**Kick-off: Karl Fischer titrator**

Pharmaceutical, solvent and food laboratories need to know how much water is in a sample. Many now keep two instruments, one for percent levels and one for traces. We want one bench titrator that does both Karl Fischer methods: volumetric, dosing titrant from a motor burette, and coulometric, making the iodine in the cell. It also has to fill and empty the volumetric cell, so that nobody pours solvent. Plan for 1,000 a year.

Targets:

- Burette: 10 mL, the standard size, in one stroke, in steps of 2 µL or finer, against up to 2 bar in the lines.
- Coulometry: titrate at least 2 mg of water a minute.
- Cells: work with any charge from 100 to 150 mL, stirred. The cell not in use needs a safe place.
- Bench space: no single unit over 270 x 420 mm, sockets included, cables not. Everything stands under a shelf 400 mm above the bench. It may be drawn forward to change glassware.
- Hand closures: 2 N m or less to open.
- Whatever steadies the cell must take a 50 N downward push from a hand.
- A cell spilled over the top must not run into the electrics.

It must take what the laboratories already stock:

- amber bottles with GL45 necks: two of 500 mL, 86 mm across and 176 mm high, and one of 1 litre for waste, 101 mm across and 225 mm high
- NS 14/20 ground-joint ware
- septa 13 x 3 mm and stir bars 7 x 30 mm
- 3 mm tube with M6 flat-bottomed fittings

Reagents are methanol with iodine and sulphur dioxide. Room air is 5 to 40 °C and often damp, and damp air in the cell or the titrant spoils the result. Housings are wiped with ethanol. Power is 100 to 240 V mains through a C14 inlet.

Processes and suppliers are open.

# The design

**What the numbers ask for**

Three demands shape this instrument. The burette must move liquid in steps of 2 µL against 2 bar. The wetted parts must survive iodine and sulphur dioxide in methanol. And 150 mL of solvent will one day be tipped over a box with mains inside.

First, the bench. With bottles and spare cell in the same case as the instrument, I need about 240 + 220 = 460 mm of width, and the limit is 420 mm. So I make two units: a main unit of 240 x 370 mm with burette, working cell and screen, and a solvent base of 220 x 284 mm with wells for three bottles and the idle cell.

**A burette that fits under the shelf**

Bore and stroke trade height against resolution. A 24 mm bore has 452 mm² of area. With a 1 mm lead and 200 steps a turn it gives 2.3 µL a step, which fails. A 12 mm bore needs 88 mm of stroke. That lengthens both drive and cylinder by 38 mm, so the burette stands 76 mm taller and its cover can't be lifted off under the shelf. I take 16 mm: 201 mm² x 50 mm = 10.05 mL, and 1.0 µL a full step. The burette's top is at 260 mm, and its cover slides up 125 mm to 385 mm.

At 2 bar the piston carries 0.2 x 201 = 40 N. I allow 50 N for lip friction, an estimate still to be tested, so dosing needs 90 N. Filling can pull 20 N of vacuum plus the same friction, 70 N.

A screw in line with the piston would need a hollow rod to swallow it, a larger rod seal, and would leave the screw's upper end without a bearing. I set an M8 x 1 screw 17 mm behind the piston instead. The rod stays solid and 8 mm thick, and the screw runs between two thrust bearings. A disc spring loads them with 130 N, more than the 70 N of pull, so the screw never lifts and the motor bears no thrust. The offset makes a couple of 90 x 17 = 1,530 N mm, which two 24 mm ball bushings on 8 mm guide rods take. With a friction of 0.15 the screw needs about 0.07 N m, and the NEMA 17 motor gives 0.2 N m.

The nut is phosphor bronze on a stainless screw. Two milled 6 mm aluminium plates and the guide rods make a closed frame, so the thrust never reaches the plastic case. Hall switches mark the ends of travel, with hard stops 2 mm beyond the working stroke.

The cylinder is borosilicate with a ground and polished bore. The piston is PTFE, which creeps, so two O-rings behind its 0.75 mm skirt keep its lips on the glass. An acetal lock ring clamps the glass flange through a keyed washer, and the cylinder comes out without tools.

**Switching between bottle and cell**

Ball check valves would be simple, but a 3 mm ball lifting 0.5 mm displaces 3.5 µL, more than a whole step. I use a three-port taper plug turned by a small geared motor: PCTFE in a PTFE body, 1 in 5, pressed home by a 29 N spring. Two bar on the plug's 7 mm end gives 7.7 N, so it stays seated. The spring also follows wear.

**Cells, stirring and current**

Both vessels are 72 mm across with 2 mm walls. Inside they are 68 mm wide, so 100 mL stands 27.5 mm deep. The indicator's platinum wires end 14 mm above the floor and the generator's anode 12 mm above it, so both are covered at the smallest charge. The stir bar is 7 mm thick and passes 5 mm under the anode.

A shaft through the deck would need a seal against solvent. Two magnets on a rotor under the closed deck drag the bar instead, across 6.5 mm from magnet face to bar.

One microgram of water takes 10.71 mC, so 400 mA titrates 2.2 mg a minute. With the cell shorted, the current regulator could burn 24 V x 0.4 A = 9.6 W, which its 5.3 K/W heat sink holds 51 K above the air round it.

The vessel rests on the deck, and a ring on a post keeps it upright. A 50 N push on the far side of the ring acts 122 mm from the post and puts 6.1 N m on it. The holder is therefore glass-filled PBT, clamped on a 12 mm steel rod.

**Moving solvent without touching it**

A peristaltic pump would put an elastomer hose in the reagent. Two diaphragm pumps move air and vapour instead of liquid: one presses on the solvent bottle, the other sucks on the waste bottle. Their 0.2 bar relief still lifts methanol 2.5 m. A float valve shuts the waste bottle's air port when it is full. Cells and titrant breathe through tubes of molecular sieve, and the air for the solvent bottle is pumped through another.

**Keeping spills out of the case**

The plinth round the burette drains through two notches. Inside it, the rim of the cylinder opening stands 2 mm above the floor, with a rubber apron over it. The valve sits on a turret. A rubber membrane closes the shell under the power key, and a gutter on the shell's back keeps liquid off the rear panel. Supply, inlet and main board are on a stainless chassis with an earth stud. The case parts round them are flame-retardant ABS.

**How it is made**

At 1,000 a year the housings justify injection moulds. Both cases have 3 mm walls, outer faces drafted by 1 degree or more, and hollow screw towers. Screw caps and lock ring are moulded on unscrewing cores. Chassis and brackets are laser-cut sheet, bent where needed. Drive plates are milled. Screw, nut, piston and valve parts are turned, since they need true bores more than they need tooling. Vessels and electrodes are lathe-worked borosilicate with ground joints. I buy motors, bearings, pumps, display, power supply, O-rings and sealed platinum assemblies.

**Assembly**

The wired chassis goes into the base. The drive is built on the bench, lowered in and screwed from below. Display, key, membrane and lamp go into the shell. The deck, with valve, tower and stirrer, is screwed to it. Five leads with service loops let this top stand clear while they are plugged in, then six screws close the case. Cylinder, head, link tube and cover follow from above. The working cell is then set on the deck. The solvent base closes on four screws, and its bottles and the idle cell go in last.

**Check against the brief**

- Burette: met on size, 10.05 mL and 1.0 µL a step. Dosing accuracy, and sealing at 2 bar, to be tested.
- Coulometry: 2.2 mg a minute at an unbroken 400 mA. The rate in a real cell is to be tested.
- Charge of 100 to 150 mL: met on depth. The vessel holds about 350 mL, and the idle cell has its own well. Stirring is to be tested.
- Bench space: met. The main unit is 240 x 383 mm with the gutter over its sockets. The solvent base is about 226 x 289 mm, with the idle cell's septum cap overhanging one side.
- Shelf: met. The burette cover reaches 385 mm as it is lifted off. In use the volumetric cell on the deck stands 357 mm high to the top of its drying tube. The tallest case is the air hose on the solvent bottle: the nipple of its drying tube ends at 352 mm, and a bend of 20 mm radius takes the hose to 375 mm.
- Closures: the lock ring is the stiffest, estimated at 1.5 N m. To be tested.
- 50 N on the cell holder: not yet met at the deck, and to be tested. The rod's thread reliefs are only 6.2 mm thick. Taking all 6.1 N m, they would see about 260 MPa, near the yield of plain stainless steel, and the sleeve round the rod can't be relied on to share the load, as its plastic creeps. The rod is therefore made of age-hardened 17-4 PH stainless, which yields above 700 MPa but costs more to buy and turn. The ABS deck takes the same moment under the rod's 12 mm shoulder, at about 47 MPa, above its yield of about 40 MPa. A wider steel washer must go there before the test, which must also show that the deck doesn't crack or let the post lean.
- Spills: the deck is closed by its rims, to be tested with a full cell. The front power key has a gap of 0.2 mm or more round it, so a rubber membrane is pressed over its guard inside the shell and grips the key's stem. Liquid running down the back would pass the rear panel's air slots, and the sockets stand 7.5 mm out from the case. The gutter above them therefore reaches 13 mm out and has a rim 10 mm high. It is open at its two ends, 11 mm outside the panel's window, so that liquid runs off there and not on to the mains plug. The test must also show that a full cell doesn't spill over the gutter's rim. The solvent base's back has no gutter yet and needs one, as the idle cell's liquid could run past its air panel to the pumps.
- Bottles, joints, septa, bars and fittings: met. The bottle wells leave 2 mm a side at the mouth and at least 0.8 mm at the floor.
- Mains: met on voltage and inlet. Motors, pumps, stirrer and display add up to about 42 W at full ratings, from a 50 W supply. The generator's 10 W would overload it, so the controller must keep the burette motor's 24 W off while the generator runs, which leaves 28 W. That interlock isn't in the model yet.
- Damp air: drift to be tested. Air at 40 °C can hold about 51 mg of water a litre, so the air for each 150 mL charge could bring about 8 mg into the solvent bottle. It therefore passes a tube of molecular sieve on the bottle's cap, one more filling for the user to renew. The pump's 0.2 bar pushes on the tube's soft 16 mm plug with 4 N, and the plug's grip is to be tested. Under the shelf, this bottle and the titrant's come out of their wells only with their tubes pulled off.
- Filling and emptying: met on lift, 2.5 m against less than 0.3 m. Flow and the liquid left behind are to be tested.
- Reagents: not shown for the suction pump and its silicone hose, which must be run in the vapour.
- Ethanol: not shown. ABS can craze in it under stress, so assembled cases need a wiping test.
- Room air to 40 °C: not shown. A shorted cell takes the heat sink to 91 °C plus the case's own warming, which has to be measured.

The septa and bottle seals are silicone and will age in the reagents' vapour. That stays open: both need a PTFE face before release. I accept two trade-offs. The outside lines are loose lengths of tube that the user fits. The working cell's electrodes can't be drawn out under the shelf, so the main unit must come forward for that.

design.py (build123d, millimetres) builds the pieces and their assembly, and ends with product, the parts list, where each made piece names the folder of its shop programs. Its other words: bodies: what moves as one, the first standing still; joins: how the copies of a body hold; joints: a tree, each at 0 in the pose drawn; stops: copies that meet at the end of a range; couples: gears, screws, belts and cables; springs: their two ends; order: each copy with the way it comes from, and how far; show: about six seconds of the product at work; yearly: how many are made in a year; spec: the ratings, loads, sizes and flows of such a product; harnesses: wires and cables with their ends, holds and runs, cut to length; fills: oil, gas, sand, potting or vacuum in a vessel, not drawn; tolerances: datums, sizes and fits that matter, by piece. Part 1 of 3:

FILE: design.py
"""Volumetric and coulometric Karl Fischer titrator with its solvent base."""
from functools import cache
from math import atan2, cos, degrees, hypot, radians, tan

from build123d import *

# It stands set up for coulometry. The outside lines for titrant, solvent, waste and air are lengths of 3 mm tube
# that the user screws into the open M6 ports; the indicator leads plug into either electrode.
# Air for the solvent bottle goes by a 5 x 3 hose from the fill pump's nipple to the drier on that bottle.

CUT, KEEP = Mode.SUBTRACT, Mode.INTERSECT
ON_FLOOR = (Align.CENTER, Align.CENTER, Align.MIN)

# Housings
WALL, DRAFT, SHUT_OFF, FOOT_H, LIP_H = 3, 1, 3, 3, 2
WIDTH, DEPTH, CORNER = 240, 370, 14
SEAM_FRONT, SEAM_TILT = 19, 8
DESK_FRONT, DESK_TILT = 39, 14
STEP_Y, STEP_LEAN, LEDGE_Z, DECK_Z = 5, 8, 128, 136
SOLE_W, SOLE_FRONT, LEG_Y = 206, 9, 122
FEET = [(s * x, y) for s in (-1, 1) for x, y in ((70, -160), (100, 165))]
CASE_SCREWS = [(s * x, y, z) for s in (-1, 1) for x, y, z in ((90, -160, 29), (91, 26, 75), (107, 140, 75))]
DECK_SCREWS = [(-106, 45), (106, 45), (-104, 168), (60, 168)]
HATCH = (-101, 72, 38, 154)  # opening in the shell under the deck
PANEL_W, PANEL_SILL = 180, 16  # window for the rear panel
GUTTER = (208, 13, 12.5)  # over that window: length, reach and height
VENT, VENT_PITCH = 3, 6
FLOOR_VENTS = [(-86 + k * VENT_PITCH, -35) for k in range(10)]  # air comes in here, and nothing can pool on the floor
# Display, key and lamp; the desk's origin is the middle of the screen
SCREEN_Y, SCREEN, MODULE = -83, (152.4, 91.4), (165, 104, 9)
GLASS, GLASS_UP, RECESS, TAPE_W = (224, 140, 1.1), 2, 1.6, 12
STRAP_X, STRAP_W, STRAP_RUNS, STRAP_HOLE = 62, 12, (14, 108, 14), 5
KEY_Y, KEY, KEY_SEAT, KEY_TRAVEL = -166, (17, 14), 35, 0.3
KEY_GUARD = KEY_SEAT + 0.6  # the key lies on its switch with this much room under the shell, so that no tolerance holds it down
KEY_BOARD, KEY_BOARD_Z, KEY_SCREW_X, SWITCH_H = (64, 20), 27, 17, 5
LAMP_Z, LAMP = 110, (23, 3)
SHIELD, SHIELD_FOOT, RELIEF, KEY_BEZEL = (32, 20), 95, 0.4, 1.8  # shallow panels round the lamp and the key
# Chassis and electrics
SHEET, BEND_R, PCB = 1.5, 1.5, 1.6
CHASSIS_Z, CHASSIS_FRONT, PANEL_Y, PANEL_TOP, CHASSIS_HALF = 10, -80, 180.5, 76, 98
CHASSIS_CUTS = [(-CHASSIS_HALF, -28, CHASSIS_FRONT, 124), (80, CHASSIS_HALF, CHASSIS_FRONT, 40)]
CHASSIS_SCREWS = [(-18, -68), (86, 47), (-84, 134), (-21, 150)]
TIE_X, TIE_YS, EARTH = -20, (70, 116), (-55, 134)
SUPPLY, SUPPLY_AT, SUPPLY_PITCH, TERMINAL_PITCH, TERMINAL_Z = (82, 99, 30), (35, -26), 55, 9.5, 18
BOARD, BOARD_AT, STANDOFF = (108, 122), (42, 117), 10
BOARD_HOLES = [(x, y) for x in (-49, 49) for y in (-56, 50)]
INLET_AT, INLET, INLET_PITCH = (-54, 42), (47, 27.5), 40
BNC_D, SOCKET_D, SOCKET_FLAT = 9.5, 12, 0.75  # threads 3/8-32 and M12 x 1, each with a flat against turning
SOCKET_Z, SOCKETS = 56, {"pumps": (-12, SOCKET_D), "generator": (14, SOCKET_D), "input b": (36, BNC_D), "input a": (56, BNC_D)}
DATA_PORTS = [(24, 28, 33, 15), (56, 27.5, 15, 14)]  # D-sub 9 with its jack posts, and USB-B: x, z, width, height
PANEL_VENTS = [(77, 24 + k * VENT_PITCH, 18, VENT) for k in range(8)] + [(-16 + k * VENT_PITCH, 42, VENT, 8) for k in range(13)]
# Burette drive, about the cylinder's axis
BURETTE = (-64, 68)
BORE, STROKE, OVERRUN, RAISED, LEAD = 16, 50, 2, 12, 1
SCREW_Y, GUIDE, GUIDE_D, GUIDE_SEAT = 17, (26, 12), 8, 2  # the screw stands close to the piston, as the bushings bear the couple between them
PLATE_T, PLATE_W, PLATE_REAR, PLATE_R = 6, 68, 46, 6
MOTOR_Z, MOTOR_FRONT, MOTOR_PITCH, MOTOR_PILOT, TOP_FRONT = 36, -13, 31, 22, -24
DRIVE_SCREWS = [(s * 28.5, y) for s in (-1, 1) for y in (-6, SCREW_Y + 14)]  # the rear towers flank the motor
HUB_Z, HUB_H, COLLAR_R, SET_SCREW_Z, MOTOR_SHAFT = 39, 15, 11, 12, 20
THRUST, RACE_T = (26, 12, 5.75), 2.75  # needle thrust bearing AXK 1226 between an LS and an AS washer
TOP_THRUST, TOP_RACE_T = (12, 5, 4), 1.2  # thrust ball bearing F5-12M
DISC_SPRING = (12.5, 6.2, 0.55)  # DIN 2093 C 12.5, 0.8 high when free: 130 N on both thrust bearings, against 70 N of pull in filling
NUT_FLANGE, NUT_D, NUT_L, CARRIAGE_W, CARRIAGE_T, CARRIAGE_Y = 3, 12, 11, 74, 12, (-8, 44.5)
BUSH_D, BUSH_L = 15, 24  # ball bushing LM8UU
CARRIAGE_LOW = HUB_Z + HUB_H + NUT_FLANGE
CARRIAGE_Z = CARRIAGE_LOW + RAISED
TOP_Z = CARRIAGE_LOW + STROKE + 2 * OVERRUN + CARRIAGE_T
GUIDE_L = TOP_Z - MOTOR_Z - PLATE_T + 2 * GUIDE_SEAT
ROD_L, ROD_STUD, ROD_TAP, SEAT_SCREW_X, SEAT_SPIGOT = 79, 6, 10, 16, 18
LIMIT_BOARD, LIMIT_SCREW_X = (24, TOP_Z + PLATE_T - MOTOR_Z), 7
HALL_REACH = 7.2  # a Hall switch trips when the magnet is 5.4 to 7.1 away
# Burette and valve
PLINTH_R, PLINTH_Z, HOOD_Z = 31, 142, 137
HOOD_R, HOOD_L, HOOD_H, HOOD_WALL, HOOD_DRAFT, HOOD_PLAY, ROOF_H = 27, 59, 121, 2, 0.6, 0.2, 4
DRAINS = [(-PLINTH_R, 16, 26), (0, HOOD_L + PLINTH_R, 10)]  # x, y, length; they also clear the gate marks of cover and tower
COVER_L, COVER_H, COVER_CORNER, LID_SEAM, NOTCH_L, NOTCH_H = 52, 111, 4, 40, 16, 23
TOWER_H, TOWER_LIP, TOWER_WALL, TOWER_SCREW, TOWER_PAD = COVER_H - COVER_CORNER, 6, 3.4, (20.3, 41), 2
WINDOW, WINDOW_Z, PORT_Z, PORT_D = (34, 57), 55.5, 192, 12
RING_D, RING_Z, RING_H, RING_THREAD, RING_PITCH = 53, 141.5, 17.5, 46, 2
UPSTAND, APRON = (51.6, 48, 139), (53, 42, 1.5)  # the deck's rim round the seat, and the rubber apron over it
CYLINDER_Z, CYLINDER_H, FLANGE_H, SUMP_Z, SEAT_TOP = 148, 90, 4.5, 141, 155.7
HEAD_R, HEAD_PORT, TURRET_R, TURRET_Z, VALVE_R, VALVE_H = 12, 6.5, 21, 168, 22.5, 42
VALVE_SCREW_Y, VALVE_FLANGE, VALVE_FLAT, PASSAGE, GEAR_PITCH = 17.5, 3, 13, 1.5, 17
PORT_DEEP, PORT_THREAD, TUBE_D, LINK_R = 8.5, 7, 3, 15  # M6 flat-floor port for 3 mm tube
TUBE_SEAT = 2.9  # a bore in PTFE that grips that tube
# Stirrer
STIR_Z, STIR_SPAN, STIR_BRACKET, ROTOR_Z, ROTOR_H, MAGNET_R = 119, 56, (68, 26), 121.5, 10, 11
# Cell holder
CELL, POST = (29, 113), (96, 163)
POST_D, POST_ROD, HOLDER_TOP, HOLDER_RING, HOLDER_ARM, HOLDER_WALL, POST_CAP_H = 30, 12, 208, 14, 8, 2.5, 52
POST_KEY, POST_PEG, POST_PEG_X = (3, 4), 4, 9  # the deck keys the sleeve, and the sleeve the holder
# Cells
CELL_R, CELL_H, CELL_WALL = 36, 100, 2
NECKS = {"electrode": (17, -16), "stopper": (17, 16), "drier": (-17, 16), "dosing": (0, 0)}
GENERATOR, SOLVENT_NECK = (-13, 0), (-17, -16)
NS14, NS19, NS24 = (14.5, 20), (18.8, 22), (24, 25)  # ground joints 14/20, 19/22 and 24/25: wide end and length, taper 1 in 10
NECK_Z, SOLVENT_NECK_Z, BIG_NECK_Z, GENERATOR_TOP, GENERATOR_FOOT, ARM_Z = 120, 121, 124, 38, -109, 10.5
SEPTUM_Z, SEPTUM_TILT, SEPTUM_SKEW, SEPTUM_ARM, SEPTUM = 85, 45, 18, 28, (13, 3)  # skewed, so that the needle passes the generator
HEAD_D, HEAD_H, HEAD_Z, LEAD_ZS, STEM_FOOT, CABLE_D, LEAD_PLUG = 14.5, 56, 10, (11, 17), -98, 4, 14
# Solvent base, about its middle
SOLVENT = (-299, 92)
TRAY_W, TRAY_D, TRAY_SEAM, TRAY_TOP, TRAY_LEAN, TRAY_CORNER, TRAY_SOLE = 220, 284, 22, 121, 14, 16, 9
WELLS = {"solvent": (-52, -60, 90, 55), "titrant": (52, -60, 90, 55), "waste": (-47, 45, 105, 65), "cell": (51, 58, 74, 94)}  # x, y, mouth, floor
TRAY_FEET = [(x, y) for x in (-82, 82) for y in (-115, 115)]
PUMPS, PUMP_Z, PUMP_PITCH, BARB_X = [(-22, -5), (22, -5)], 12, 68, 8
AIR_PANEL, AIR_RUNS, AIR_SCREWS, AIR_PORT_UP, AIR_SOCKET_X = 136, (40, 36), [(x, y) for x in (-64, 64) for y in (6, 22)], 14, -52
BOTTLES = {500: (43, 111, 149, 176), 1000: (50.5, 136, 184, 225)}  # radius, shoulder, neck, rim
GL45, CAP_D, CAP_H, CAP_TOP, SEAL_T, SEAL_SET, INSERT_H, INSERT_PORT = 45, 54, 25, 2, 1.5, 1.2, 20, 6.5
INSERT_FLANGE = 2


def slope(angle):
    return tan(radians(angle))


def spun(skin):
    """A round body from the (r, z) corners of its skin, bottom to top; a third number rounds a corner."""
    corners = [(0, skin[0][1])] * bool(skin[0][0]) + [c[:2] for c in skin] + [(0, skin[-1][1])] * bool(skin[-1][0])
    with BuildPart() as body:
        with BuildSketch(Plane.XZ) as section:
            Polygon(*corners, align=None)
            for r, z, radius in (c for c in skin if len(c) == 3):
                fillet(section.vertices().sort_by_distance((r, z, 0))[0], radius)
        revolve(axis=Axis.Z)
    return body.part


def hollow(outer, *rooms):
    with BuildPart() as body:
        add(spun(outer))
        for room in rooms:
            add(spun(room), mode=CUT)
    return body.part


def rod(d, z0, z1, x=0, y=0):
    return Pos(x, y, min(z0, z1)) * Solid.make_cylinder(d / 2, abs(z1 - z0))


def peg(d, root, tip, x=0, y=0, draft=DRAFT):
    """A drafted boss or core, d across at its tip."""
    radii = (d / 2 + abs(tip - root) * slope(draft), d / 2)
    return Pos(x, y, min(root, tip)) * Solid.make_cone(*(radii if tip > root else radii[::-1]), abs(tip - root))


def slab(x0, x1, y0, y1, z0, z1):
    return Pos(x0, y0, z0) * Solid.make_box(x1 - x0, y1 - y0, z1 - z0)


def pad(w, h, r, z0, z1, x=0, y=0, taper=0):
    """A rounded rectangle, extruded from z0 to z1."""
    with BuildPart() as body:
        with BuildSketch(Plane((x, y, z0))):
            RectangleRounded(w, h, r)
        extrude(amount=z1 - z0, taper=taper)
    return body.part


def casing(walls, z0, z1, corner, inset):
    """The block inside four leaning walls (a point and the outward normal of each), with round corners."""
    with BuildPart() as body:
        add(slab(-300, 300, -300, 300, z0, z1))
        for at, normal in walls:
            split(bisect_by=Plane(at, z_dir=normal).offset(-inset), keep=Keep.BOTTOM)
        fillet([e for e in body.edges() if abs(e.tangent_at().Z) > 0.9], corner - inset)
    return body.part


def folded(runs, angles, width):
    """Sheet along +Y from the origin, on Z = 0: flat runs with a bend between each two; positive folds up."""
    with BuildPart() as body:
        for k, run in enumerate(runs):
            at = flange(runs, angles, k)
            add(at * slab(-width / 2, width / 2, 0, run, 0, SHEET))
            if k < len(angles):
                up = angles[k] > 0
                end = Face.make_rect(width, SHEET, Plane((0, run, SHEET / 2), (1, 0, 0), (0, 1, 0)))
                hinge = Axis((0, run, SHEET + BEND_R if up else -BEND_R), (1 if up else -1, 0, 0))
                add(at * Solid.revolve(end, abs(angles[k]), hinge))
    return body.part


def flange(runs, angles, k):
    """Where run k of a folded sheet begins."""
    at = Location()
    for run, angle in zip(runs[:k], angles):
        centre = SHEET + BEND_R if angle > 0 else -BEND_R
        at = at * Pos(0, run, centre) * Rot(angle, 0, 0) * Pos(0, 0, -centre)
    return at


FLIP, TO_REAR, TO_FRONT, TO_RIGHT = Rot(180, 0, 0), Rot(-90, 0, 0), Rot(90, 0, 0), Rot(0, 90, 0)
SEAM = Pos(0, -DEPTH / 2, SEAM_FRONT) * Rot(SEAM_TILT, 0, 0)
SEAM_REAR = SEAM_FRONT + DEPTH * slope(SEAM_TILT)
DESK = Pos(0, SCREEN_Y, DESK_FRONT + (SCREEN_Y + DEPTH / 2) * slope(DESK_TILT)) * Rot(DESK_TILT, 0, 0)
LAMP_AT = Pos(0, STEP_Y - (LEDGE_Z - LAMP_Z) * slope(STEP_LEAN), LAMP_Z) * TO_FRONT
STRAP_BENDS = (DESK_TILT, -DESK_TILT)
STRAP = DESK * Pos(0, -STRAP_RUNS[1] / 2, -WALL - MODULE[2] - SHEET) * flange(STRAP_RUNS, STRAP_BENDS, 1).inverse()
STRAP_HOLES = [Pos(0, STRAP_HOLE), flange(STRAP_RUNS, STRAP_BENDS, 2) * Pos(0, STRAP_RUNS[2] - STRAP_HOLE)]
STRAP_SCREWS = [(Pos(x, 0) * STRAP * hole).position for x in (-STRAP_X, STRAP_X) for hole in STRAP_HOLES]
VALVE = (BURETTE[0], BURETTE[1] + HOOD_L)
ARM = Rot(0, 0, degrees(atan2(POST[1] - CELL[1], POST[0] - CELL[0])))


# ---------------------------------------------------------------- main housing
def main_walls(way):
    """The four walls, drafted away from the sloping seam: up (1) for the shell, down (-1) for the base."""
    t = way * slope(DRAFT)
    sides = [((s * WIDTH / 2, -DEPTH / 2, SEAM_FRONT), (s, -t * slope(SEAM_TILT), t)) for s in (-1, 1)]
    return sides + [((0, DEPTH / 2, SEAM_REAR), (0, 1, t)), ((0, -DEPTH / 2, SEAM_FRONT), (0, -1, t))]


def step_block(z0, z1, inset):
    front = ((0, STEP_Y, LEDGE_Z), (0, -1, slope(STEP_LEAN)))
    return casing(main_walls(1)[:3] + [front], z0, z1, CORNER, inset)


def over_seam(low, high):
    return SEAM * slab(-300, 300, -100, 500, low, high)


@cache
def shell_body(inset):
    with BuildPart() as body:
        add(casing(main_walls(1), 0, 200, CORNER, inset))
        split(bisect_by=Plane(DESK).offset(-inset), keep=Keep.BOTTOM)
        if not inset:
            chamfer(body.faces().sort_by(Axis.Z)[-1].edges(), 1.2)
        add(slab(-200, 200, 60, 200, 0, 200), mode=CUT)
        add(step_block(30, LEDGE_Z - inset, inset))
    return body.part


@cache
def base_body(inset):
    """Upright under the seam, then sloping in to the sole, except at the rear leg."""
    side = 0.6 * inset
    with BuildPart() as keel:
        with BuildSketch(Plane((0, SOLE_FRONT, FOOT_H + inset))):
            RectangleRounded(SOLE_W - 2 * side, DEPTH - 2 * side, 10 - side)
        with BuildSketch(Pos(0, 0, inset) * SEAM * Pos(0, DEPTH / 2)):
            RectangleRounded(WIDTH + 14 - 2 * side, DEPTH + 8 - 2 * side, 20 - side)
        loft(ruled=True)
    with BuildPart() as relief:
        add(slab(-200, 200, -250, 60, 0, 100))
        for s in (-1, 1):
            add(pad(120 + 2 * inset, 120 + 2 * inset, 28 + inset, 0, 70, s * (SOLE_W / 2 + 52), LEG_Y - 60, taper=10))
        add([keel.part, over_seam(inset - 0.5, 200)], mode=CUT)
    with BuildPart() as body:
        add(casing(main_walls(-1), FOOT_H + inset, 100, CORNER, inset))
        add(relief.part, mode=CUT)
    return body.part


def screw_tower(x, y, top, hole=3.9):
    """A hollow tower in a base, for a screw from below: its outside and what is cored out."""
    return peg(11.5, FOOT_H + 1, top, x, y), [peg(7.5, 0, top - 2.5, x, y), rod(hole, 0, top, x, y)]


DRIVE_POSTS = [(BURETTE[0] + x, BURETTE[1] + y) for x, y in DRIVE_SCREWS]


def panel_window():
    return Pos(0, DEPTH / 2, PANEL_SILL) * pad(PANEL_W, 16, 1, 0, 80, taper=-SHUT_OFF)


def make_base():
    with BuildPart() as lip:
        add(shell_body(WALL / 2 + 0.1))
        add(over_seam(0, LIP_H), mode=KEEP)
    with BuildPart() as base:
        add(base_body(0))
        add(over_seam(0, 200), mode=CUT)
        add(lip.part)
        add([base_body(WALL), panel_window()], mode=CUT)
        for tower, cores in [screw_tower(*at) for at in CASE_SCREWS] + [screw_tower(x, y, MOTOR_Z, 4.5) for x, y in DRIVE_POSTS]:
            add(tower)
            add(cores, mode=CUT)
        add([pad(VENT, 50, 1, 0, FOOT_H + WALL + 1, x, y) for x, y in FLOOR_VENTS], mode=CUT)
        for x, y in CHASSIS_SCREWS:
            add(peg(6.5, FOOT_H + 1, CHASSIS_Z, x, y))
            add(rod(2.3, 0, CHASSIS_Z, x, y), mode=CUT)
    return base.part


def desk_pocket(w, h, r, up, depth):
    """A pocket in the desk with upright walls, so that it leaves the mould."""
    with BuildPart() as pocket:
        with BuildSketch(DESK * Pos(0, up, -depth)):
            RectangleRounded(w, h, r)
        extrude(amount=depth + 2, dir=(0, 0, 1))
    return pocket.part


def lamp_slot(play, z1, taper):
    return pad(LAMP[1] + play, LAMP[0] + play, 1.2, -6, z1, taper=taper)


def lamp_shield():
    """The shallow panel round the lamp, open at the top."""
    wide, narrow = SHIELD
    with BuildPart() as panel:
        with BuildSketch(Pos(0, STEP_Y, LEDGE_Z) * Rot(90 - STEP_LEAN, 0, 0) * Pos(0, 0, -RELIEF)) as outline:
            Polygon((-narrow / 2, SHIELD_FOOT - LEDGE_Z), (narrow / 2, SHIELD_FOOT - LEDGE_Z), (wide / 2, 1), (-wide / 2, 1), align=None)
            fillet(outline.vertices().group_by(Axis.Y)[0], 6)
        extrude(amount=2)
    return panel.part


def rear_gutter():
    """Keeps spills off the rear panel: it reaches past the sockets, and drains at its two open ends."""
    long, out, high = GUTTER
    y, z = DEPTH / 2, SEAM_REAR
    with BuildPart() as gutter:
        with BuildSketch(Plane.YZ):
            Polygon((y - 1, z), (y + out - 2.1, z), (y + out - 2, z - 2), (y + out, z - 2), (y + out - 0.3, z + high), (y + out - 2.6, z + high),
                    (y + out - 2.8, z + 2.5), (y - 1, z + 2.5), align=None)
        extrude(amount=long / 2, both=True)
        add(pad(long, 60, 1, z - 3, z + high + 1, 0, y, taper=DRAFT), mode=KEEP)
    return gutter.part


def make_shell():
    with BuildPart() as rebate:
        add(shell_body(WALL / 2 - 0.1))
        add(over_seam(-1, LIP_H + 0.3), mode=KEEP)
    with BuildPart() as bosses:
        add(pad(KEY[0] + 4, KEY[1] + 4, 5, KEY_GUARD, 60, 0, KEY_Y, taper=-DRAFT))
        add([peg(8, 60, z, x, y) for x, y, z in CASE_SCREWS if y < STEP_Y])
        add([peg(6, 80, at.Z + SHEET, at.X, at.Y) for at in STRAP_SCREWS])
        add([peg(6, 60, KEY_BOARD_Z, x, KEY_Y) for x in (-KEY_SCREW_X, KEY_SCREW_X)])
        split(bisect_by=Plane(DESK).offset(-2), keep=Keep.BOTTOM)
    with BuildPart() as spigot:
        add(step_block(LEDGE_Z - 1, LEDGE_Z + LIP_H, WALL + 0.3))
        add(pad(WIDTH - 14, DEPTH / 2 - STEP_Y - 12, CORNER - 5, LEDGE_Z - 2, DECK_Z, 0, (DEPTH / 2 + STEP_Y) / 2), mode=CUT)
    x0, x1, y0, y1 = HATCH
    with BuildPart() as shell:
        add(shell_body(0))
        add([shell_body(WALL), rebate.part, over_seam(-100, 0)], mode=CUT)
        add([bosses.part, spigot.part, rear_gutter()])
        for x, y, z in CASE_SCREWS:
            if y > STEP_Y:
                add(peg(8, LEDGE_Z - 1, z, x, y))
                add(peg(4.5, LEDGE_Z + 1, z + 11.5, x, y), mode=CUT)
            add(rod(2.8, z, z + 11.5, x, y), mode=CUT)
        add([rod(2.3, at.Z, at.Z + 9, at.X, at.Y) for at in STRAP_SCREWS], mode=CUT)
        add([rod(2.3, KEY_BOARD_Z, KEY_BOARD_Z + 9, x, KEY_Y) for x in (-KEY_SCREW_X, KEY_SCREW_X)], mode=CUT)
        add(desk_pocket(GLASS[0] + 1, GLASS[1] + 1.2, 5.5, GLASS_UP, RECESS), mode=CUT)
        add(desk_pocket(SCREEN[0] + 0.8, SCREEN[1] + 1.2, 0.5, -0.45, WALL + 0.2), mode=CUT)
        add(pad(KEY[0] + 0.4, KEY[1] + 0.4, 3.2, KEY_SEAT - 1, 60, 0, KEY_Y, taper=-0.5), mode=CUT)
        add(desk_pocket(KEY[0] + 2 * KEY_BEZEL, KEY[1] + 2 * KEY_BEZEL, 3 + KEY_BEZEL, (KEY_Y - SCREEN_Y) / cos(radians(DESK_TILT)), RELIEF), mode=CUT)
        add([LAMP_AT * lamp_slot(0.1, 3, -0.6), lamp_shield()], mode=CUT)
        add(pad(x1 - x0, y1 - y0, 8, LEDGE_Z - 4, LEDGE_Z + 1, (x0 + x1) / 2, (y0 + y1) / 2), mode=CUT)
        add([rod(3.4, LEDGE_Z - 4, LEDGE_Z, x, y) for x, y in DECK_SCREWS] + [rod(8.6, LEDGE_Z - 4, LEDGE_Z, *POST)], mode=CUT)
    return shell.part


def stadium(r, z0, z1, taper):
    """The burette's plan, about the cylinder's axis."""
    with BuildPart() as body:
        with BuildSketch(Plane((0, HOOD_L / 2, z0))):
            SlotCenterToCenter(HOOD_L, 2 * r, rotation=90)
        extrude(amount=z1 - z0, taper=taper)
    return body.part


@cache
def deck_body(inset):
    low = LEDGE_Z - bool(inset)
    with BuildPart() as body:
        add(step_block(low, DECK_Z - inset, inset))
        if not inset:
            chamfer(body.faces().sort_by(Axis.Z)[-1].edges(), 2)
        add(Pos(*BURETTE) * stadium(PLINTH_R - inset, DECK_Z - inset - 1, HOOD_Z - inset if inset else PLINTH_Z, 3))
        if not inset:
            chamfer(body.faces().sort_by(Axis.Z)[-1].edges(), 1)
            add(Pos(*BURETTE) * stadium(HOOD_R + 0.3, HOOD_Z, PLINTH_Z + 1, -2), mode=CUT)
        add(peg(2 * (TURRET_R - inset), DECK_Z - inset - 1, TURRET_Z - inset, *VALVE))  # turret for the valve
    return body.part


STIR_SCREWS = [(CELL[0] + s * STIR_SPAN / 2, CELL[1]) for s in (-1, 1)]
VALVE_SCREWS = [(VALVE[0], VALVE[1] + s * VALVE_SCREW_Y) for s in (-1, 1)]
GEAR_SCREWS = [(VALVE[0] + s * GEAR_PITCH / 2, VALVE[1]) for s in (-1, 1)]
TOWER_SCREWS = [(s * TOWER_SCREW[0], TOWER_SCREW[1]) for s in (-1, 1)]
TOWER_PADS = [(BURETTE[0] + x, BURETTE[1] + y) for x, y in TOWER_SCREWS]


def post_key(play):
    return pad(POST_KEY[0] + 2 * play, 4 + 8 * play, 1, -1, POST_KEY[1] + 2 * play, 0, POST_D / 2 - 1.8, taper=SHUT_OFF)


def make_deck():
    """Closed to spills: every hole has a raised rim, and the plinth drains through two notches"""
    outside, bore, top = UPSTAND
    with BuildPart() as deck:
        add(deck_body(0))
        add([deck_body(WALL)] + [Pos(*BURETTE) * pad(10, long, 1, HOOD_Z, PLINTH_Z + 1, x, y, -SHUT_OFF) for x, y, long in DRAINS], mode=CUT)
        for places, foot, end in ((DECK_SCREWS, LEDGE_Z, DECK_Z - 1), (STIR_SCREWS, STIR_Z, STIR_Z + 10)):
            add([peg(6, DECK_Z - 1, foot, x, y) for x, y in places])
            add([rod(2.3, foot, end, x, y) for x, y in places], mode=CUT)
        add([peg(6, TURRET_Z - 1, TURRET_Z - 10, x, y) for x, y in VALVE_SCREWS] + [peg(6, HOOD_Z - 1, HOOD_Z + TOWER_PAD, x, y) for x, y in TOWER_PADS])
        add([rod(2.3, TURRET_Z - 8, TURRET_Z, x, y) for x, y in VALVE_SCREWS] + [rod(3.9, LEDGE_Z, PLINTH_Z, x, y) for x, y in TOWER_PADS], mode=CUT)
        add([peg(outside, HOOD_Z - 1, top, *BURETTE), peg(15, DECK_Z - 1, LEDGE_Z, *POST), peg(POST_D - 5, DECK_Z - 1, DECK_Z + POST_KEY[1], *POST)])
        add(Pos(*POST, DECK_Z) * ARM * post_key(0))
        add([peg(bore, LEDGE_Z, top, *BURETTE), rod(8.4, LEDGE_Z, DECK_Z, *POST), peg(POST_D - 9, PLINTH_Z, DECK_Z, *POST), rod(7.2, DECK_Z, TURRET_Z, *VALVE)], mode=CUT)
        with Locations(*[(x, y, TURRET_Z) for x, y in GEAR_SCREWS]):
            CounterSinkHole(1.7, 3.45, 4, 90)
    return deck.part


def make_cover_glass():
    return pad(*GLASS[:2], 5, 0, GLASS[2])


def key_body(inset):
    with BuildPart() as body:
        add(pad(KEY[0] - 2 * inset, KEY[1] - 2 * inset, 3 - inset, -2 - inset, 20, taper=0.6))
        split(bisect_by=Plane(Pos(0, -KEY_Y, -KEY_SEAT) * DESK).offset(1.5 - inset), keep=Keep.BOTTOM)
        fillet(body.faces().sort_by(Axis.Z)[-1].edges(), 0.8)
    return body.part


KEY_STEM = KEY_BOARD_Z + SWITCH_H - KEY_SEAT
MEMBRANE, MEMBRANE_ZS = (KEY[0] + 3.5, KEY[1] + 3.5), (-3.4, -2.6, -0.6, 2.6)  # its inside; its foot, floor, collar and rim from the key's seat


def make_key():
    with BuildPart() as key:
        add([key_body(0), pad(KEY[0] + 3, KEY[1] + 3, 4, -2, 0)])
        add(key_body(1.5), mode=CUT)
        add(peg(2.6, 9, KEY_STEM))
    return key.part


def make_key_membrane():
    """Pressed over the key's guard in the shell; the key's stem slides in its collar."""
    w, h = MEMBRANE
    low, floor, collar, rim = MEMBRANE_ZS
    with BuildPart() as membrane:
        add(pad(w + 2.4, h + 2.4, 5.6, low, rim))
        add(pad(w, h, 4.4, floor, rim + 1), mode=CUT)
        add(rod(6.8, low, collar))
        add([rod(4.8, low, floor), rod(2.5, low, collar)], mode=CUT)
    return membrane.part


def make_light_guide():
    """Stands in the step's leaning front; the lamp is glued into its back."""
    lean = Plane.XY.rotated((-STEP_LEAN, 0, 0))
    with BuildPart() as bar:
        add(lamp_slot(0.1, 5, 0.6))
        split(bisect_by=lean.offset(0.4), keep=Keep.BOTTOM)
        split(bisect_by=lean.offset(-WALL - 0.5), keep=Keep.TOP)
    with BuildPart() as guide:
        add([bar.part, Location(lean) * pad(8, LAMP[0] + 5, 2, -WALL - 1.5, -WALL)])
        add(peg(6, -WALL - 1, -10))
        add(peg(3.05, -10, -5.2), mode=CUT)
    return guide.part


# ---------------------------------------------------------------- sheet metal
CHASSIS_RUNS = (PANEL_Y - SHEET - BEND_R - CHASSIS_FRONT, PANEL_TOP - CHASSIS_Z - SHEET - BEND_R)
STANDOFFS = [(BOARD_AT[0] + x, BOARD_AT[1] + y) for x, y in BOARD_HOLES]
SUPPLY_SCREWS = [(SUPPLY_AT[0], SUPPLY_AT[1] + s * SUPPLY_PITCH / 2) for s in (-1, 1)]
INLET_SCREWS = [(INLET_AT[0], INLET_AT[1] + s * INLET_PITCH / 2) for s in (-1, 1)]
FLOOR_HOLES = [(*at, 3.6) for at in CHASSIS_SCREWS + SUPPLY_SCREWS] + [(*at, 4.2) for at in STANDOFFS] + [(*EARTH, 4)]
FLOOR_HOLES += [(TIE_X + s * 3.5, y, 3.6) for s in (-1, 1) for y in TIE_YS]
PANEL_HOLES = [(*at, 4.2) for at in INLET_SCREWS]
PANEL_WINDOWS = DATA_PORTS + PANEL_VENTS + [(*INLET_AT, INLET[0] + 0.6, INLET[1] + 0.6)]


def socket_hole(d):
    with BuildSketch() as hole:
        Circle(d / 2 + 0.15)
        split(bisect_by=Plane.YZ.offset(d / 2 - SOCKET_FLAT + 0.15), keep=Keep.BOTTOM)
    return hole.sketch


def make_chassis():
    with BuildPart() as chassis:
        add(Pos(0, CHASSIS_FRONT, CHASSIS_Z) * folded(CHASSIS_RUNS, [90], 2 * CHASSIS_HALF))
        add([slab(*cut, 0, 20) for cut in CHASSIS_CUTS] + [rod(d, 0, 20, x, y) for x, y, d in FLOOR_HOLES], mode=CUT)
        with BuildSketch(Plane.XZ.offset(-PANEL_Y)):
            for x, z, d in PANEL_HOLES:
                with Locations((x, z)):
                    Circle(d / 2)
            add([Pos(x, SOCKET_Z) * socket_hole(d) for x, d in SOCKETS.values()])
            for x, z, w, h in PANEL_WINDOWS:
                with Locations((x, z)):
                    Rectangle(w, h)
        extrude(amount=SHEET, mode=CUT)
    return chassis.part


def make_display_strap():
    with BuildPart() as strap:
        add(folded(STRAP_RUNS, STRAP_BENDS, STRAP_W))
        add([hole * rod(3.6, -1, 3) for hole in STRAP_HOLES], mode=CUT)
    return strap.part


STIR_HOLES = [(0, 0, 7.2)] + [(s * pitch / 2, 0, 3.4) for s in (-1, 1) for pitch in (GEAR_PITCH, STIR_SPAN)]


def make_stirrer_bracket():
    with BuildPart() as bracket:
        add(pad(*STIR_BRACKET, 4, 0, SHEET))
        add([rod(d, 0, SHEET, x, y) for x, y, d in STIR_HOLES], mode=CUT)
    return bracket.part


AIR_BENDS = [90 + TRAY_LEAN]
AIR_FACE = flange(AIR_RUNS, AIR_BENDS, 1)
AIR_PORTS = [x + s * BARB_X for x, _ in PUMPS for s in (-1, 1)]
AIR_HOLES = [(x, AIR_PORT_UP, 6.3) for x in AIR_PORTS]
AIR_Y = TRAY_D / 2 - AIR_RUNS[0] - 7.5


def make_air_panel():
    with BuildPart() as panel:
        add(folded(AIR_RUNS, AIR_BENDS, AIR_PANEL))
        add([AIR_FACE * rod(d, -1, 3, x, y) for x, y, d in AIR_HOLES] + [rod(3.6, 0, SHEET, x, y) for x, y in AIR_SCREWS], mode=CUT)
        extrude(AIR_FACE * Pos(AIR_SOCKET_X, AIR_PORT_UP) * socket_hole(SOCKET_D), 3, both=True, mode=CUT)
    return panel.part


def circuit_board(size, holes):
    with BuildPart() as board:
        add(pad(*size, 2, 0, PCB))
        add([rod(3.2, 0, PCB, x, y) for x, y in holes], mode=CUT)
    return board.part


KEY_HOLES = [(-KEY_SCREW_X, 0), (KEY_SCREW_X, 0)]
LIMIT_HOLES = [(s * LIMIT_SCREW_X, s * (LIMIT_BOARD[1] - PLATE_T) / 2) for s in (-1, 1)]
LIMIT_SIZE = (LIMIT_BOARD[0], LIMIT_BOARD[1] + 2)
SINK, SINK_AT, SINK_PITCH = (42, 25, 51), (11, 15), 25.4  # keeps the generator's transistor under 135 C with the cell shorted
SERIAL_AT = (DATA_PORTS[0][0] - BOARD_AT[0], BOARD[1] / 2 - 8.7)  # between the D-sub's two board locks
SINK_PINS = [(SINK_AT[0] + s * SINK_PITCH / 2, SINK_AT[1]) for s in (-1, 1)]


def make_main_board():
    with BuildPart() as board:
        add(circuit_board(BOARD, BOARD_HOLES))
        add([rod(2.5, 0, PCB, x, y) for x, y in SINK_PINS] + [rod(3.2, 0, PCB, SERIAL_AT[0] + s * 12.5, SERIAL_AT[1]) for s in (-1, 1)], mode=CUT)
    return board.part


def make_key_board():
    return circuit_board(KEY_BOARD, KEY_HOLES)


def make_limit_board():
    return circuit_board(LIMIT_SIZE, LIMIT_HOLES)


# ---------------------------------------------------------------- burette drive
GUIDES = [(s * GUIDE[0], GUIDE[1]) for s in (-1, 1)]
MOTOR_SCREWS = [(s * MOTOR_PITCH / 2, SCREW_Y + t * MOTOR_PITCH / 2) for s in (-1, 1) for t in (-1, 1)]
SEAT_SCREWS = [(s * SEAT_SCREW_X, 0) for s in (-1, 1)]
EDGE_TAP, EDGE_DRILL = 7, 9


def tapped(d, core, thread, deep):
    """A blind tapped or reamed hole from Z = 0 downward, with a flat floor."""
    return spun([(core / 2, -deep), (core / 2, -thread), (d / 2, -thread), (d / 2, 0)])


def drive_plate(front):
    """Both plates: seats for the guide rods on top, and a thread in the rear edge for the limit board."""
    with BuildPart() as plate:
        add(pad(PLATE_W, PLATE_REAR - front, PLATE_R, 0, PLATE_T, 0, (PLATE_REAR + front) / 2))
        with Locations(*[(x, y, PLATE_T) for x, y in GUIDES]):
            CounterBoreHole(2.25, GUIDE_D / 2 + 0.01, GUIDE_SEAT)
        add(Pos(LIMIT_SCREW_X, PLATE_REAR, PLATE_T / 2) * TO_REAR * tapped(3, 2.5, EDGE_TAP, EDGE_DRILL), mode=CUT)
    return plate.part


def make_motor_plate():
    with BuildPart() as plate:
        add(drive_plate(MOTOR_FRONT))
        for places, d in (([(0, SCREW_Y)], MOTOR_PILOT + 0.05), (MOTOR_SCREWS, 3.4), (DRIVE_SCREWS, 4)):
            with Locations(*places):
                Hole(d / 2)
    return plate.part


TOP_POCKET = (DISC_SPRING[0] + 0.1, TOP_THRUST[2] + DISC_SPRING[2])


def make_top_plate():
    """Drawn upside down."""
    with BuildPart() as plate:
        add(drive_plate(TOP_FRONT))
        Hole(SEAT_SPIGOT / 2)
        with Locations(*[(x, y, PLATE_T) for x, y in SEAT_SCREWS]):
            CounterSinkHole(2.25, 4.6, None, 90)
        with Locations((0, SCREW_Y, PLATE_T)):
            Hole(TOP_POCKET[0] / 2, TOP_POCKET[1])
    return plate.part


def make_carriage():
    front, rear = CARRIAGE_Y
    with BuildPart() as carriage:
        add(pad(CARRIAGE_W, rear - front, PLATE_R, 0, CARRIAGE_T, 0, (rear + front) / 2))
        for places, d in ((GUIDES, BUSH_D), ([(0, SCREW_Y)], NUT_D), ([(0, 0)], 4.5)):
            with Locations(*places):
                Hole(d / 2)
        add(Pos(0, rear, CARRIAGE_T / 2) * TO_REAR * rod(5.1, -3, 0), mode=CUT)
    return carriage.part


JOURNAL_R, COLLAR_Z = THRUST[1] / 2 - 0.03, MOTOR_Z + PLATE_T + THRUST[2] - HUB_Z
SCREW_L, TIP_R, TIP_H = TOP_Z - HUB_Z, TOP_THRUST[1] / 2 - 0.02, 3.5
LEAD_SCREW = [(JOURNAL_R - 0.5, 0), (JOURNAL_R, 0.5), (JOURNAL_R, COLLAR_Z), (COLLAR_R, COLLAR_Z), (COLLAR_R, HUB_H - 0.5), (COLLAR_R - 0.5, HUB_H),
              (3.3, HUB_H), (3.3, HUB_H + 2), (4, HUB_H + 2), (4, SCREW_L - 0.6), (3.4, SCREW_L), (TIP_R, SCREW_L), (TIP_R, SCREW_L + TIP_H - 0.3), (TIP_R - 0.3, SCREW_L + TIP_H)]
SHAFT_SEAT = MOTOR_Z + MOTOR_SHAFT + 0.5 - HUB_Z


def make_lead_screw():
    """M8 x 1, run in PTFE grease. The collar bears the thrust of dosing and the top shoulder that of filling; the motor only turns it."""
    with BuildPart() as screw:
        add(spun(LEAD_SCREW))
        add([rod(5, 0, SHAFT_SEAT), Pos(0, 0, SET_SCREW_Z) * TO_RIGHT * rod(3, 0, COLLAR_R + 1)], mode=CUT)
    return screw.part


DRIVE_NUT = [(8, -NUT_FLANGE), (8, 0), (NUT_D / 2 + 0.02, 0), (NUT_D / 2 + 0.02, NUT_L - 0.5), (NUT_D / 2 - 0.3, NUT_L)]
PUSH_ROD = [(3.7, 0), (4, 0.3), (4, ROD_L - 1), (3.6, ROD_L), (1.5, ROD_L), (1.5, ROD_L + 1.2), (2, ROD_L + 1.2), (2, ROD_L + ROD_STUD - 0.4), (1.6, ROD_L + ROD_STUD)]
O_RING, O_GROOVE = (11, 2), 2.6  # bore and cord; the groove's width
SKIRT_D, SKIRT_H, LIP_ZS, CROWN_H, PISTON_H = 14.2, 10, (2.9, 7.1), 16.5, 22
PISTON_R, PISTON_LIP, PISTON_TAP, PISTON_DRILL = 7.85, BORE / 2 + 0.04, 7.3, 8.6
PISTON = [(PISTON_R, 0), *[c for z in LIP_ZS for c in ((PISTON_R, z - 1.1), (PISTON_LIP, z - 0.4), (PISTON_LIP, z + 0.4), (PISTON_R, z + 1.1))], (PISTON_R, CROWN_H), (2.85, PISTON_H)]
SKIRT_BORE = [(SKIRT_D / 2 + 0.25, 0), (SKIRT_D / 2, 0.8), (SKIRT_D / 2, SKIRT_H)]
CORE_R, CORE_STUD, CORE_RELIEF, CORE_TAP, CORE_DRILL = SKIRT_D / 2 - 0.1, 6, 1.4, 7.1, 8.2
CORE = [(CORE_R - 0.3, 0), (CORE_R, 0.3), (CORE_R, SKIRT_H - 0.4), (CORE_R - 0.4, SKIRT_H), (1.95, SKIRT_H), (1.95, SKIRT_H + CORE_RELIEF), (2.5, SKIRT_H + CORE_RELIEF),
        (2.5, SKIRT_H + CORE_STUD - 0.5), (2, SKIRT_H + CORE_STUD)]
SEAT_Z = TOP_Z + PLATE_T
SEAT_H, SEAT_FLOOR, SEAT_SUMP, SEAT_THREAD = SEAT_TOP - SEAT_Z, CYLINDER_Z - SEAT_Z, SUMP_Z - SEAT_Z, (15.5, 23)
ROD_SEAL, WEEP_D, TAB_SLOT = (14, 8, 4), 3, (6, 3)
SEAT = [(SEAT_SPIGOT / 2 - 0.5, -3), (SEAT_SPIGOT / 2 - 0.03, -2.5), (SEAT_SPIGOT / 2 - 0.03, 0), (21.5, 0), (21.5, SEAT_THREAD[0]),
        (RING_THREAD / 2, SEAT_THREAD[0]), (RING_THREAD / 2, SEAT_THREAD[1] - 1.4), (21.6, SEAT_THREAD[1]), (18, SEAT_THREAD[1]), (18, SEAT_H)]
SEAT_BORE = [(4.25, -3), (4.25, SEAT_SUMP - ROD_SEAL[2]), (ROD_SEAL[0] / 2, SEAT_SUMP - ROD_SEAL[2]), (ROD_SEAL[0] / 2, SEAT_SUMP), (9, SEAT_SUMP), (9, SEAT_FLOOR),
             (14.25, SEAT_FLOOR), (14.25, SEAT_H)]
SEAT_WEEP = Pos(0, 0, SEAT_SUMP + WEEP_D / 2 + 0.2) * TO_REAR


def o_groove(z):
    return Pos(0, 0, z - O_GROOVE / 2) * flat_ring(2 * O_RING[0], O_RING[0], O_GROOVE)


def make_drive_nut():
    return hollow(DRIVE_NUT, [(4, -NUT_FLANGE), (4, NUT_L)])


def make_push_rod():
    with BuildPart() as push_rod:
        add(spun(PUSH_ROD))
        add(FLIP * tapped(4, 3.3, ROD_TAP, ROD_TAP + 2), mode=CUT)
    return push_rod.part


def make_piston():
    """A thin skirt with two lips, which the core's O-rings press on the glass; the crown fills the cylinder's shoulder."""
    with BuildPart() as piston:
        add(hollow(PISTON, SKIRT_BORE))
        add(Pos(0, 0, SKIRT_H) * FLIP * tapped(5, 4.2, PISTON_TAP, PISTON_DRILL), mode=CUT)
    return piston.part


def make_piston_core():
    with BuildPart() as core:
        add(spun(CORE))
        add([FLIP * tapped(4, 3.3, CORE_TAP, CORE_DRILL), *map(o_groove, LIP_ZS)], mode=CUT)
    return core.part


def make_cylinder_seat():
    """What passes the piston gathers over the rod seal, and weeps out on to the apron."""
    with BuildPart() as seat:
        add(hollow(SEAT, SEAT_BORE))
        add([Pos(x, y) * FLIP * tapped(4, 3.3, 11.5, 14) for x, y in SEAT_SCREWS], mode=CUT)
        add([SEAT_WEEP * rod(WEEP_D, 0, RING_THREAD), slab(-30, 30, -TAB_SLOT[0] / 2, TAB_SLOT[0] / 2, SEAT_H - TAB_SLOT[1], SEAT_H)], mode=CUT)
    return seat.part


def make_seat_apron():
    return flat_ring(*APRON)


# ---------------------------------------------------------------- burette and valve
NECK_THREAD, SHOULDER_Z = (CYLINDER_H - 13, CYLINDER_H - 5), 71.5  # GL14
CYLINDER = [(14, 0, 0.5), (14, FLANGE_H, 0.5), (10, FLANGE_H, 0.5), (10, SHOULDER_Z + 0.5, 3), (7, SHOULDER_Z + 5, 1), (7, NECK_THREAD[1]), (6, NECK_THREAD[1]), (6, CYLINDER_H)]
CYLINDER_BORE = [(BORE / 2 + 0.5, -1), (BORE / 2 + 0.5, 0), (BORE / 2, 1.5), (BORE / 2, SHOULDER_Z, 2), (3, SHOULDER_Z + 5.5, 2), (3, CYLINDER_H + 1)]
WASHER, WASHER_SET, TABS, RING_PAD = (28, 21, 1.5), 1.2, (36, TAB_SLOT[0] - 0.4), 1
TAB_Z = CYLINDER_Z + FLANGE_H + WASHER_SET
RING_ROOF = TAB_Z + SHEET + RING_PAD - RING_Z
HEAD_SKIRT, HEAD_THREAD, HEAD_CRESTS, HEAD_RING, HEAD_GLAND = 12, 8.2, 12.4, (6, 1.5), (9.2, 1.15)
CYLINDER_HEAD = [(HEAD_R - 0.5, -HEAD_SKIRT), (HEAD_R, 0.5 - HEAD_SKIRT), (HEAD_R, 12), (HEAD_R - 1, 13)]
VALVE_PORT, VALVE_SKIRT, SIDE_PASSAGE = PORT_Z - TURRET_Z, 1.5, 2
VALVE_BODY = [(VALVE_R, -VALVE_SKIRT), (VALVE_R, VALVE_H - 0.5), (VALVE_R - 0.5, VALVE_H)]
VALVE_SPRING, VALVE_WASHER = (15, 1.6, 10, 13), (20, 10.5, 2)  # outside, wire, fitted and free length: 29 N
STEM_Z, STEM_H, STEM_R, SHANK_R, PLUG_SLOT = VALVE_SPRING[2] + VALVE_WASHER[2], 5.6, 7, 5, (3.1, 6)
CONE_Z, CONE_TOP, CONE_WEAR = 19, 30, 1


def cone(z, tight=0):
    """A point on the valve's taper, 1 in 5."""
    return 4 + (VALVE_PORT - z) / 10 + tight, z


VALVE_BORE = [(TURRET_R + 0.2, -VALVE_SKIRT), (TURRET_R + 0.2, 0), (10.25, 0), (10.25, STEM_Z + CONE_WEAR), (STEM_R + 0.55, STEM_Z + CONE_WEAR), (STEM_R + 0.15, STEM_Z + CONE_WEAR + 0.8),
              (STEM_R + 0.15, CONE_Z), cone(CONE_Z), cone(CONE_TOP)]
VALVE_WEEP = Pos(-5.5, 0, CONE_Z - 1.2) * TO_FRONT
PLUG = [(SHANK_R, 0.3), (SHANK_R, STEM_Z), (STEM_R, STEM_Z), (STEM_R, STEM_Z + STEM_H), cone(STEM_Z + STEM_H, 0.02), cone(CONE_TOP - CONE_WEAR, 0.02)]
STEM_RING_Z = STEM_Z + STEM_H / 2
LINK_Z = CYLINDER_Z + CYLINDER_H + HEAD_PORT
LINK_RUNS = (HOOD_L - HEAD_R + PORT_DEEP - LINK_R, LINK_Z - TURRET_Z - VALVE_H + PORT_DEEP - LINK_R)


def make_cylinder():  # 10 mL
    return hollow(CYLINDER, CYLINDER_BORE)


def flat_ring(outside, bore, thick):
    return hollow([(outside / 2, 0), (outside / 2, thick)], [(bore / 2, 0), (bore / 2, thick)])


def make_flange_washer():
    return flat_ring(*WASHER)


def tab_washer_plan():
    with BuildSketch() as plan:
        Circle(WASHER[0] / 2)
        Rectangle(*TABS)
        fillet(plan.vertices().filter_by(lambda v: abs(v.Y) > 1), 1)
        Circle(WASHER[1] / 2, mode=CUT)
    return plan.sketch


def make_tab_washer():
    """Keyed in the seat, so that the lock ring can't turn the cylinder"""
    with BuildPart() as washer:
        extrude(tab_washer_plan(), SHEET)
    return washer.part


def flutes(count, radius, d, z0, z1):
    """Grip grooves that deepen toward the top, for draft."""
    return [Rot(0, 0, 360 * (k + 0.5) / count) * peg(d, z1, z0, radius, draft=1.5) for k in range(count)]


def make_lock_ring():
    with BuildPart() as ring:
        add(hollow([(RING_D / 2, 0), (RING_D / 2 - 0.5, RING_H, 0.8)],
                   [(RING_THREAD / 2, 0), (RING_THREAD / 2, RING_ROOF), (14, RING_ROOF), (13.5, RING_ROOF - RING_PAD), (11, RING_ROOF - RING_PAD), (11, RING_H)]))
        add(flutes(36, RING_D / 2, 1.6, 0, RING_H), mode=CUT)
    return ring.part


def port(deep, passage=PASSAGE):
    """M6 flat-floor port from Z = 0 downward, and its passage."""
    return [tapped(6, 5, PORT_THREAD, PORT_DEEP), rod(passage, -deep, 0)]


def make_cylinder_head():
    """GL14, with a gland for the O-ring on the cylinder's ground rim"""
    with BuildPart() as head:
        add(spun(CYLINDER_HEAD))
        add([Pos(0, 0, -HEAD_SKIRT) * FLIP * tapped(14, HEAD_CRESTS, HEAD_THREAD, HEAD_SKIRT), rod(HEAD_GLAND[0], 0, HEAD_GLAND[1]), rod(PASSAGE, 0, HEAD_PORT + 1)], mode=CUT)
        add([Pos(0, HEAD_R, HEAD_PORT) * TO_REAR * cut for cut in port(HEAD_R)], mode=CUT)
    return head.part


SIDE_PORTS = [Rot(0, 0, a) * Pos(VALVE_R, 0, VALVE_PORT) * TO_RIGHT for a in (0, 180)]


def make_valve_body():
    """Cylinder on top, cell to the right, bottle to the left. What passes the taper weeps out above the stem's O-ring"""
    with BuildPart() as body:
        add(hollow(VALVE_BODY, VALVE_BORE))
        add([Rot(0, 0, a) * slab(-VALVE_R, VALVE_R, VALVE_FLAT, VALVE_R, VALVE_FLANGE, VALVE_H) for a in (0, 180)], mode=CUT)
        add([Pos(0, 0, VALVE_H) * cut for cut in port(VALVE_H - CONE_TOP + 1)] + [at * cut for at in SIDE_PORTS for cut in port(VALVE_R - 3, SIDE_PASSAGE)], mode=CUT)
        add([rod(3.4, 0, VALVE_FLANGE, 0, s * VALVE_SCREW_Y) for s in (-1, 1)] + [VALVE_WEEP * rod(2, 0, VALVE_R)], mode=CUT)
    return body.part


def make_valve_plug():
    """The spring holds it in its taper, and takes up creep and wear"""
    with BuildPart() as plug:
        add(spun(PLUG))
        add([rod(PASSAGE, VALVE_PORT - 1, CONE_TOP), Pos(0, 0, VALVE_PORT) * TO_RIGHT * rod(PASSAGE, 0, 5), o_groove(STEM_RING_Z)], mode=CUT)
        Box(2 * SHANK_R, *PLUG_SLOT, align=ON_FLOOR, mode=CUT)
    return plug.part

def make_valve_spring():
    outside, wire, fitted, _ = VALVE_SPRING
    return flat_ring(outside, outside - 2 * wire, fitted)


FITTING_NOSE, FITTING_HEAD, FITTING_H = -6, 1, 12  # from the port's mouth


def make_fitting():
    """M6 fitting for 3 mm tube; it presses a ferrule on to the port's floor."""
    with BuildPart() as fitting:
        add(hollow([(2.5, FITTING_NOSE), (3, FITTING_NOSE + 0.5), (3, FITTING_HEAD), (4.75, FITTING_HEAD), (4.6, FITTING_H, 0.6)],
                   [(TUBE_D / 2 + 0.1, FITTING_NOSE), (TUBE_D / 2 + 0.3, FITTING_H)]))
        add(flutes(12, 5, 1, FITTING_HEAD, FITTING_H), mode=CUT)
    return fitting.part


def make_link_tube():
    a, b = LINK_RUNS
    with BuildPart() as tube:
        with BuildLine(Plane.YZ):
            FilletPolyline((0, 0), (a + LINK_R, 0), (a + LINK_R, -b - LINK_R), radius=LINK_R)
        with BuildSketch(Plane.XZ):
            Circle(TUBE_D / 2)
            Circle(PASSAGE / 2, mode=CUT)
        sweep()
    return tube.part


@cache
def hood_body(inset):
    """Walls, a hipped roof, and the round boss over the valve."""
    eaves = HOOD_H - ROOF_H - inset
    with BuildPart() as body:
        add(stadium(HOOD_R - inset, -bool(inset), eaves, HOOD_DRAFT))
        extrude(body.faces().sort_by(Axis.Z)[-1], ROOF_H, taper=76)
        add(Pos(0, HOOD_L, eaves) * spun([(24.5 - inset, -0.5), (24.5 - inset, 0), (19.5 - inset / 2, ROOF_H + 2)]))
    return body.part


def hood_zone(foot, top, z0, z1, corner=0):
    """All in front of a leaning seam, between two heights."""
    with BuildPart() as zone:
        with BuildSketch(Plane.YZ) as side:
            Polygon((-40, z0), (foot, z0), (top, z1), (-40, z1), align=None)
            if corner:
                fillet(side.vertices().sort_by_distance((top, z1, 0))[0], corner)
        extrude(amount=35, both=True)
    return zone.part


def cover_zone(play=0):
    return hood_zone(COVER_L - 1.5 + play, COVER_L + play, -2, COVER_H + play, COVER_CORNER + play)


def notch_zone():
    return hood_zone(NOTCH_L + 1, NOTCH_L, -1, NOTCH_H)


def tower_front():
    return hood_zone(TOWER_SCREW[1], COVER_L - 3, -2, HOOD_H)


def gusset_zone():
    return hood_zone(COVER_L - 0.8, COVER_L + 2, TOWER_PAD, HOOD_H)


def window_prism(grow, taper):
    return Pos(0, -13.5, WINDOW_Z) * TO_FRONT * pad(WINDOW[0] + 2 * grow, WINDOW[1] + 2 * grow, 4 + grow, 0, 80, taper=taper)


def port_prism(side):
    return Pos(0, HOOD_L, PORT_Z - HOOD_Z) * Rot(0, side * 90, 0) * peg(PORT_D - 0.1, 80, HOOD_R - 8)


def make_burette_cover():
    with BuildPart() as cover:
        add(hood_body(0))
        add(cover_zone(), mode=KEEP)
        add([hood_body(HOOD_WALL), notch_zone(), window_prism(0.05, -0.6)], mode=CUT)
    return cover.part
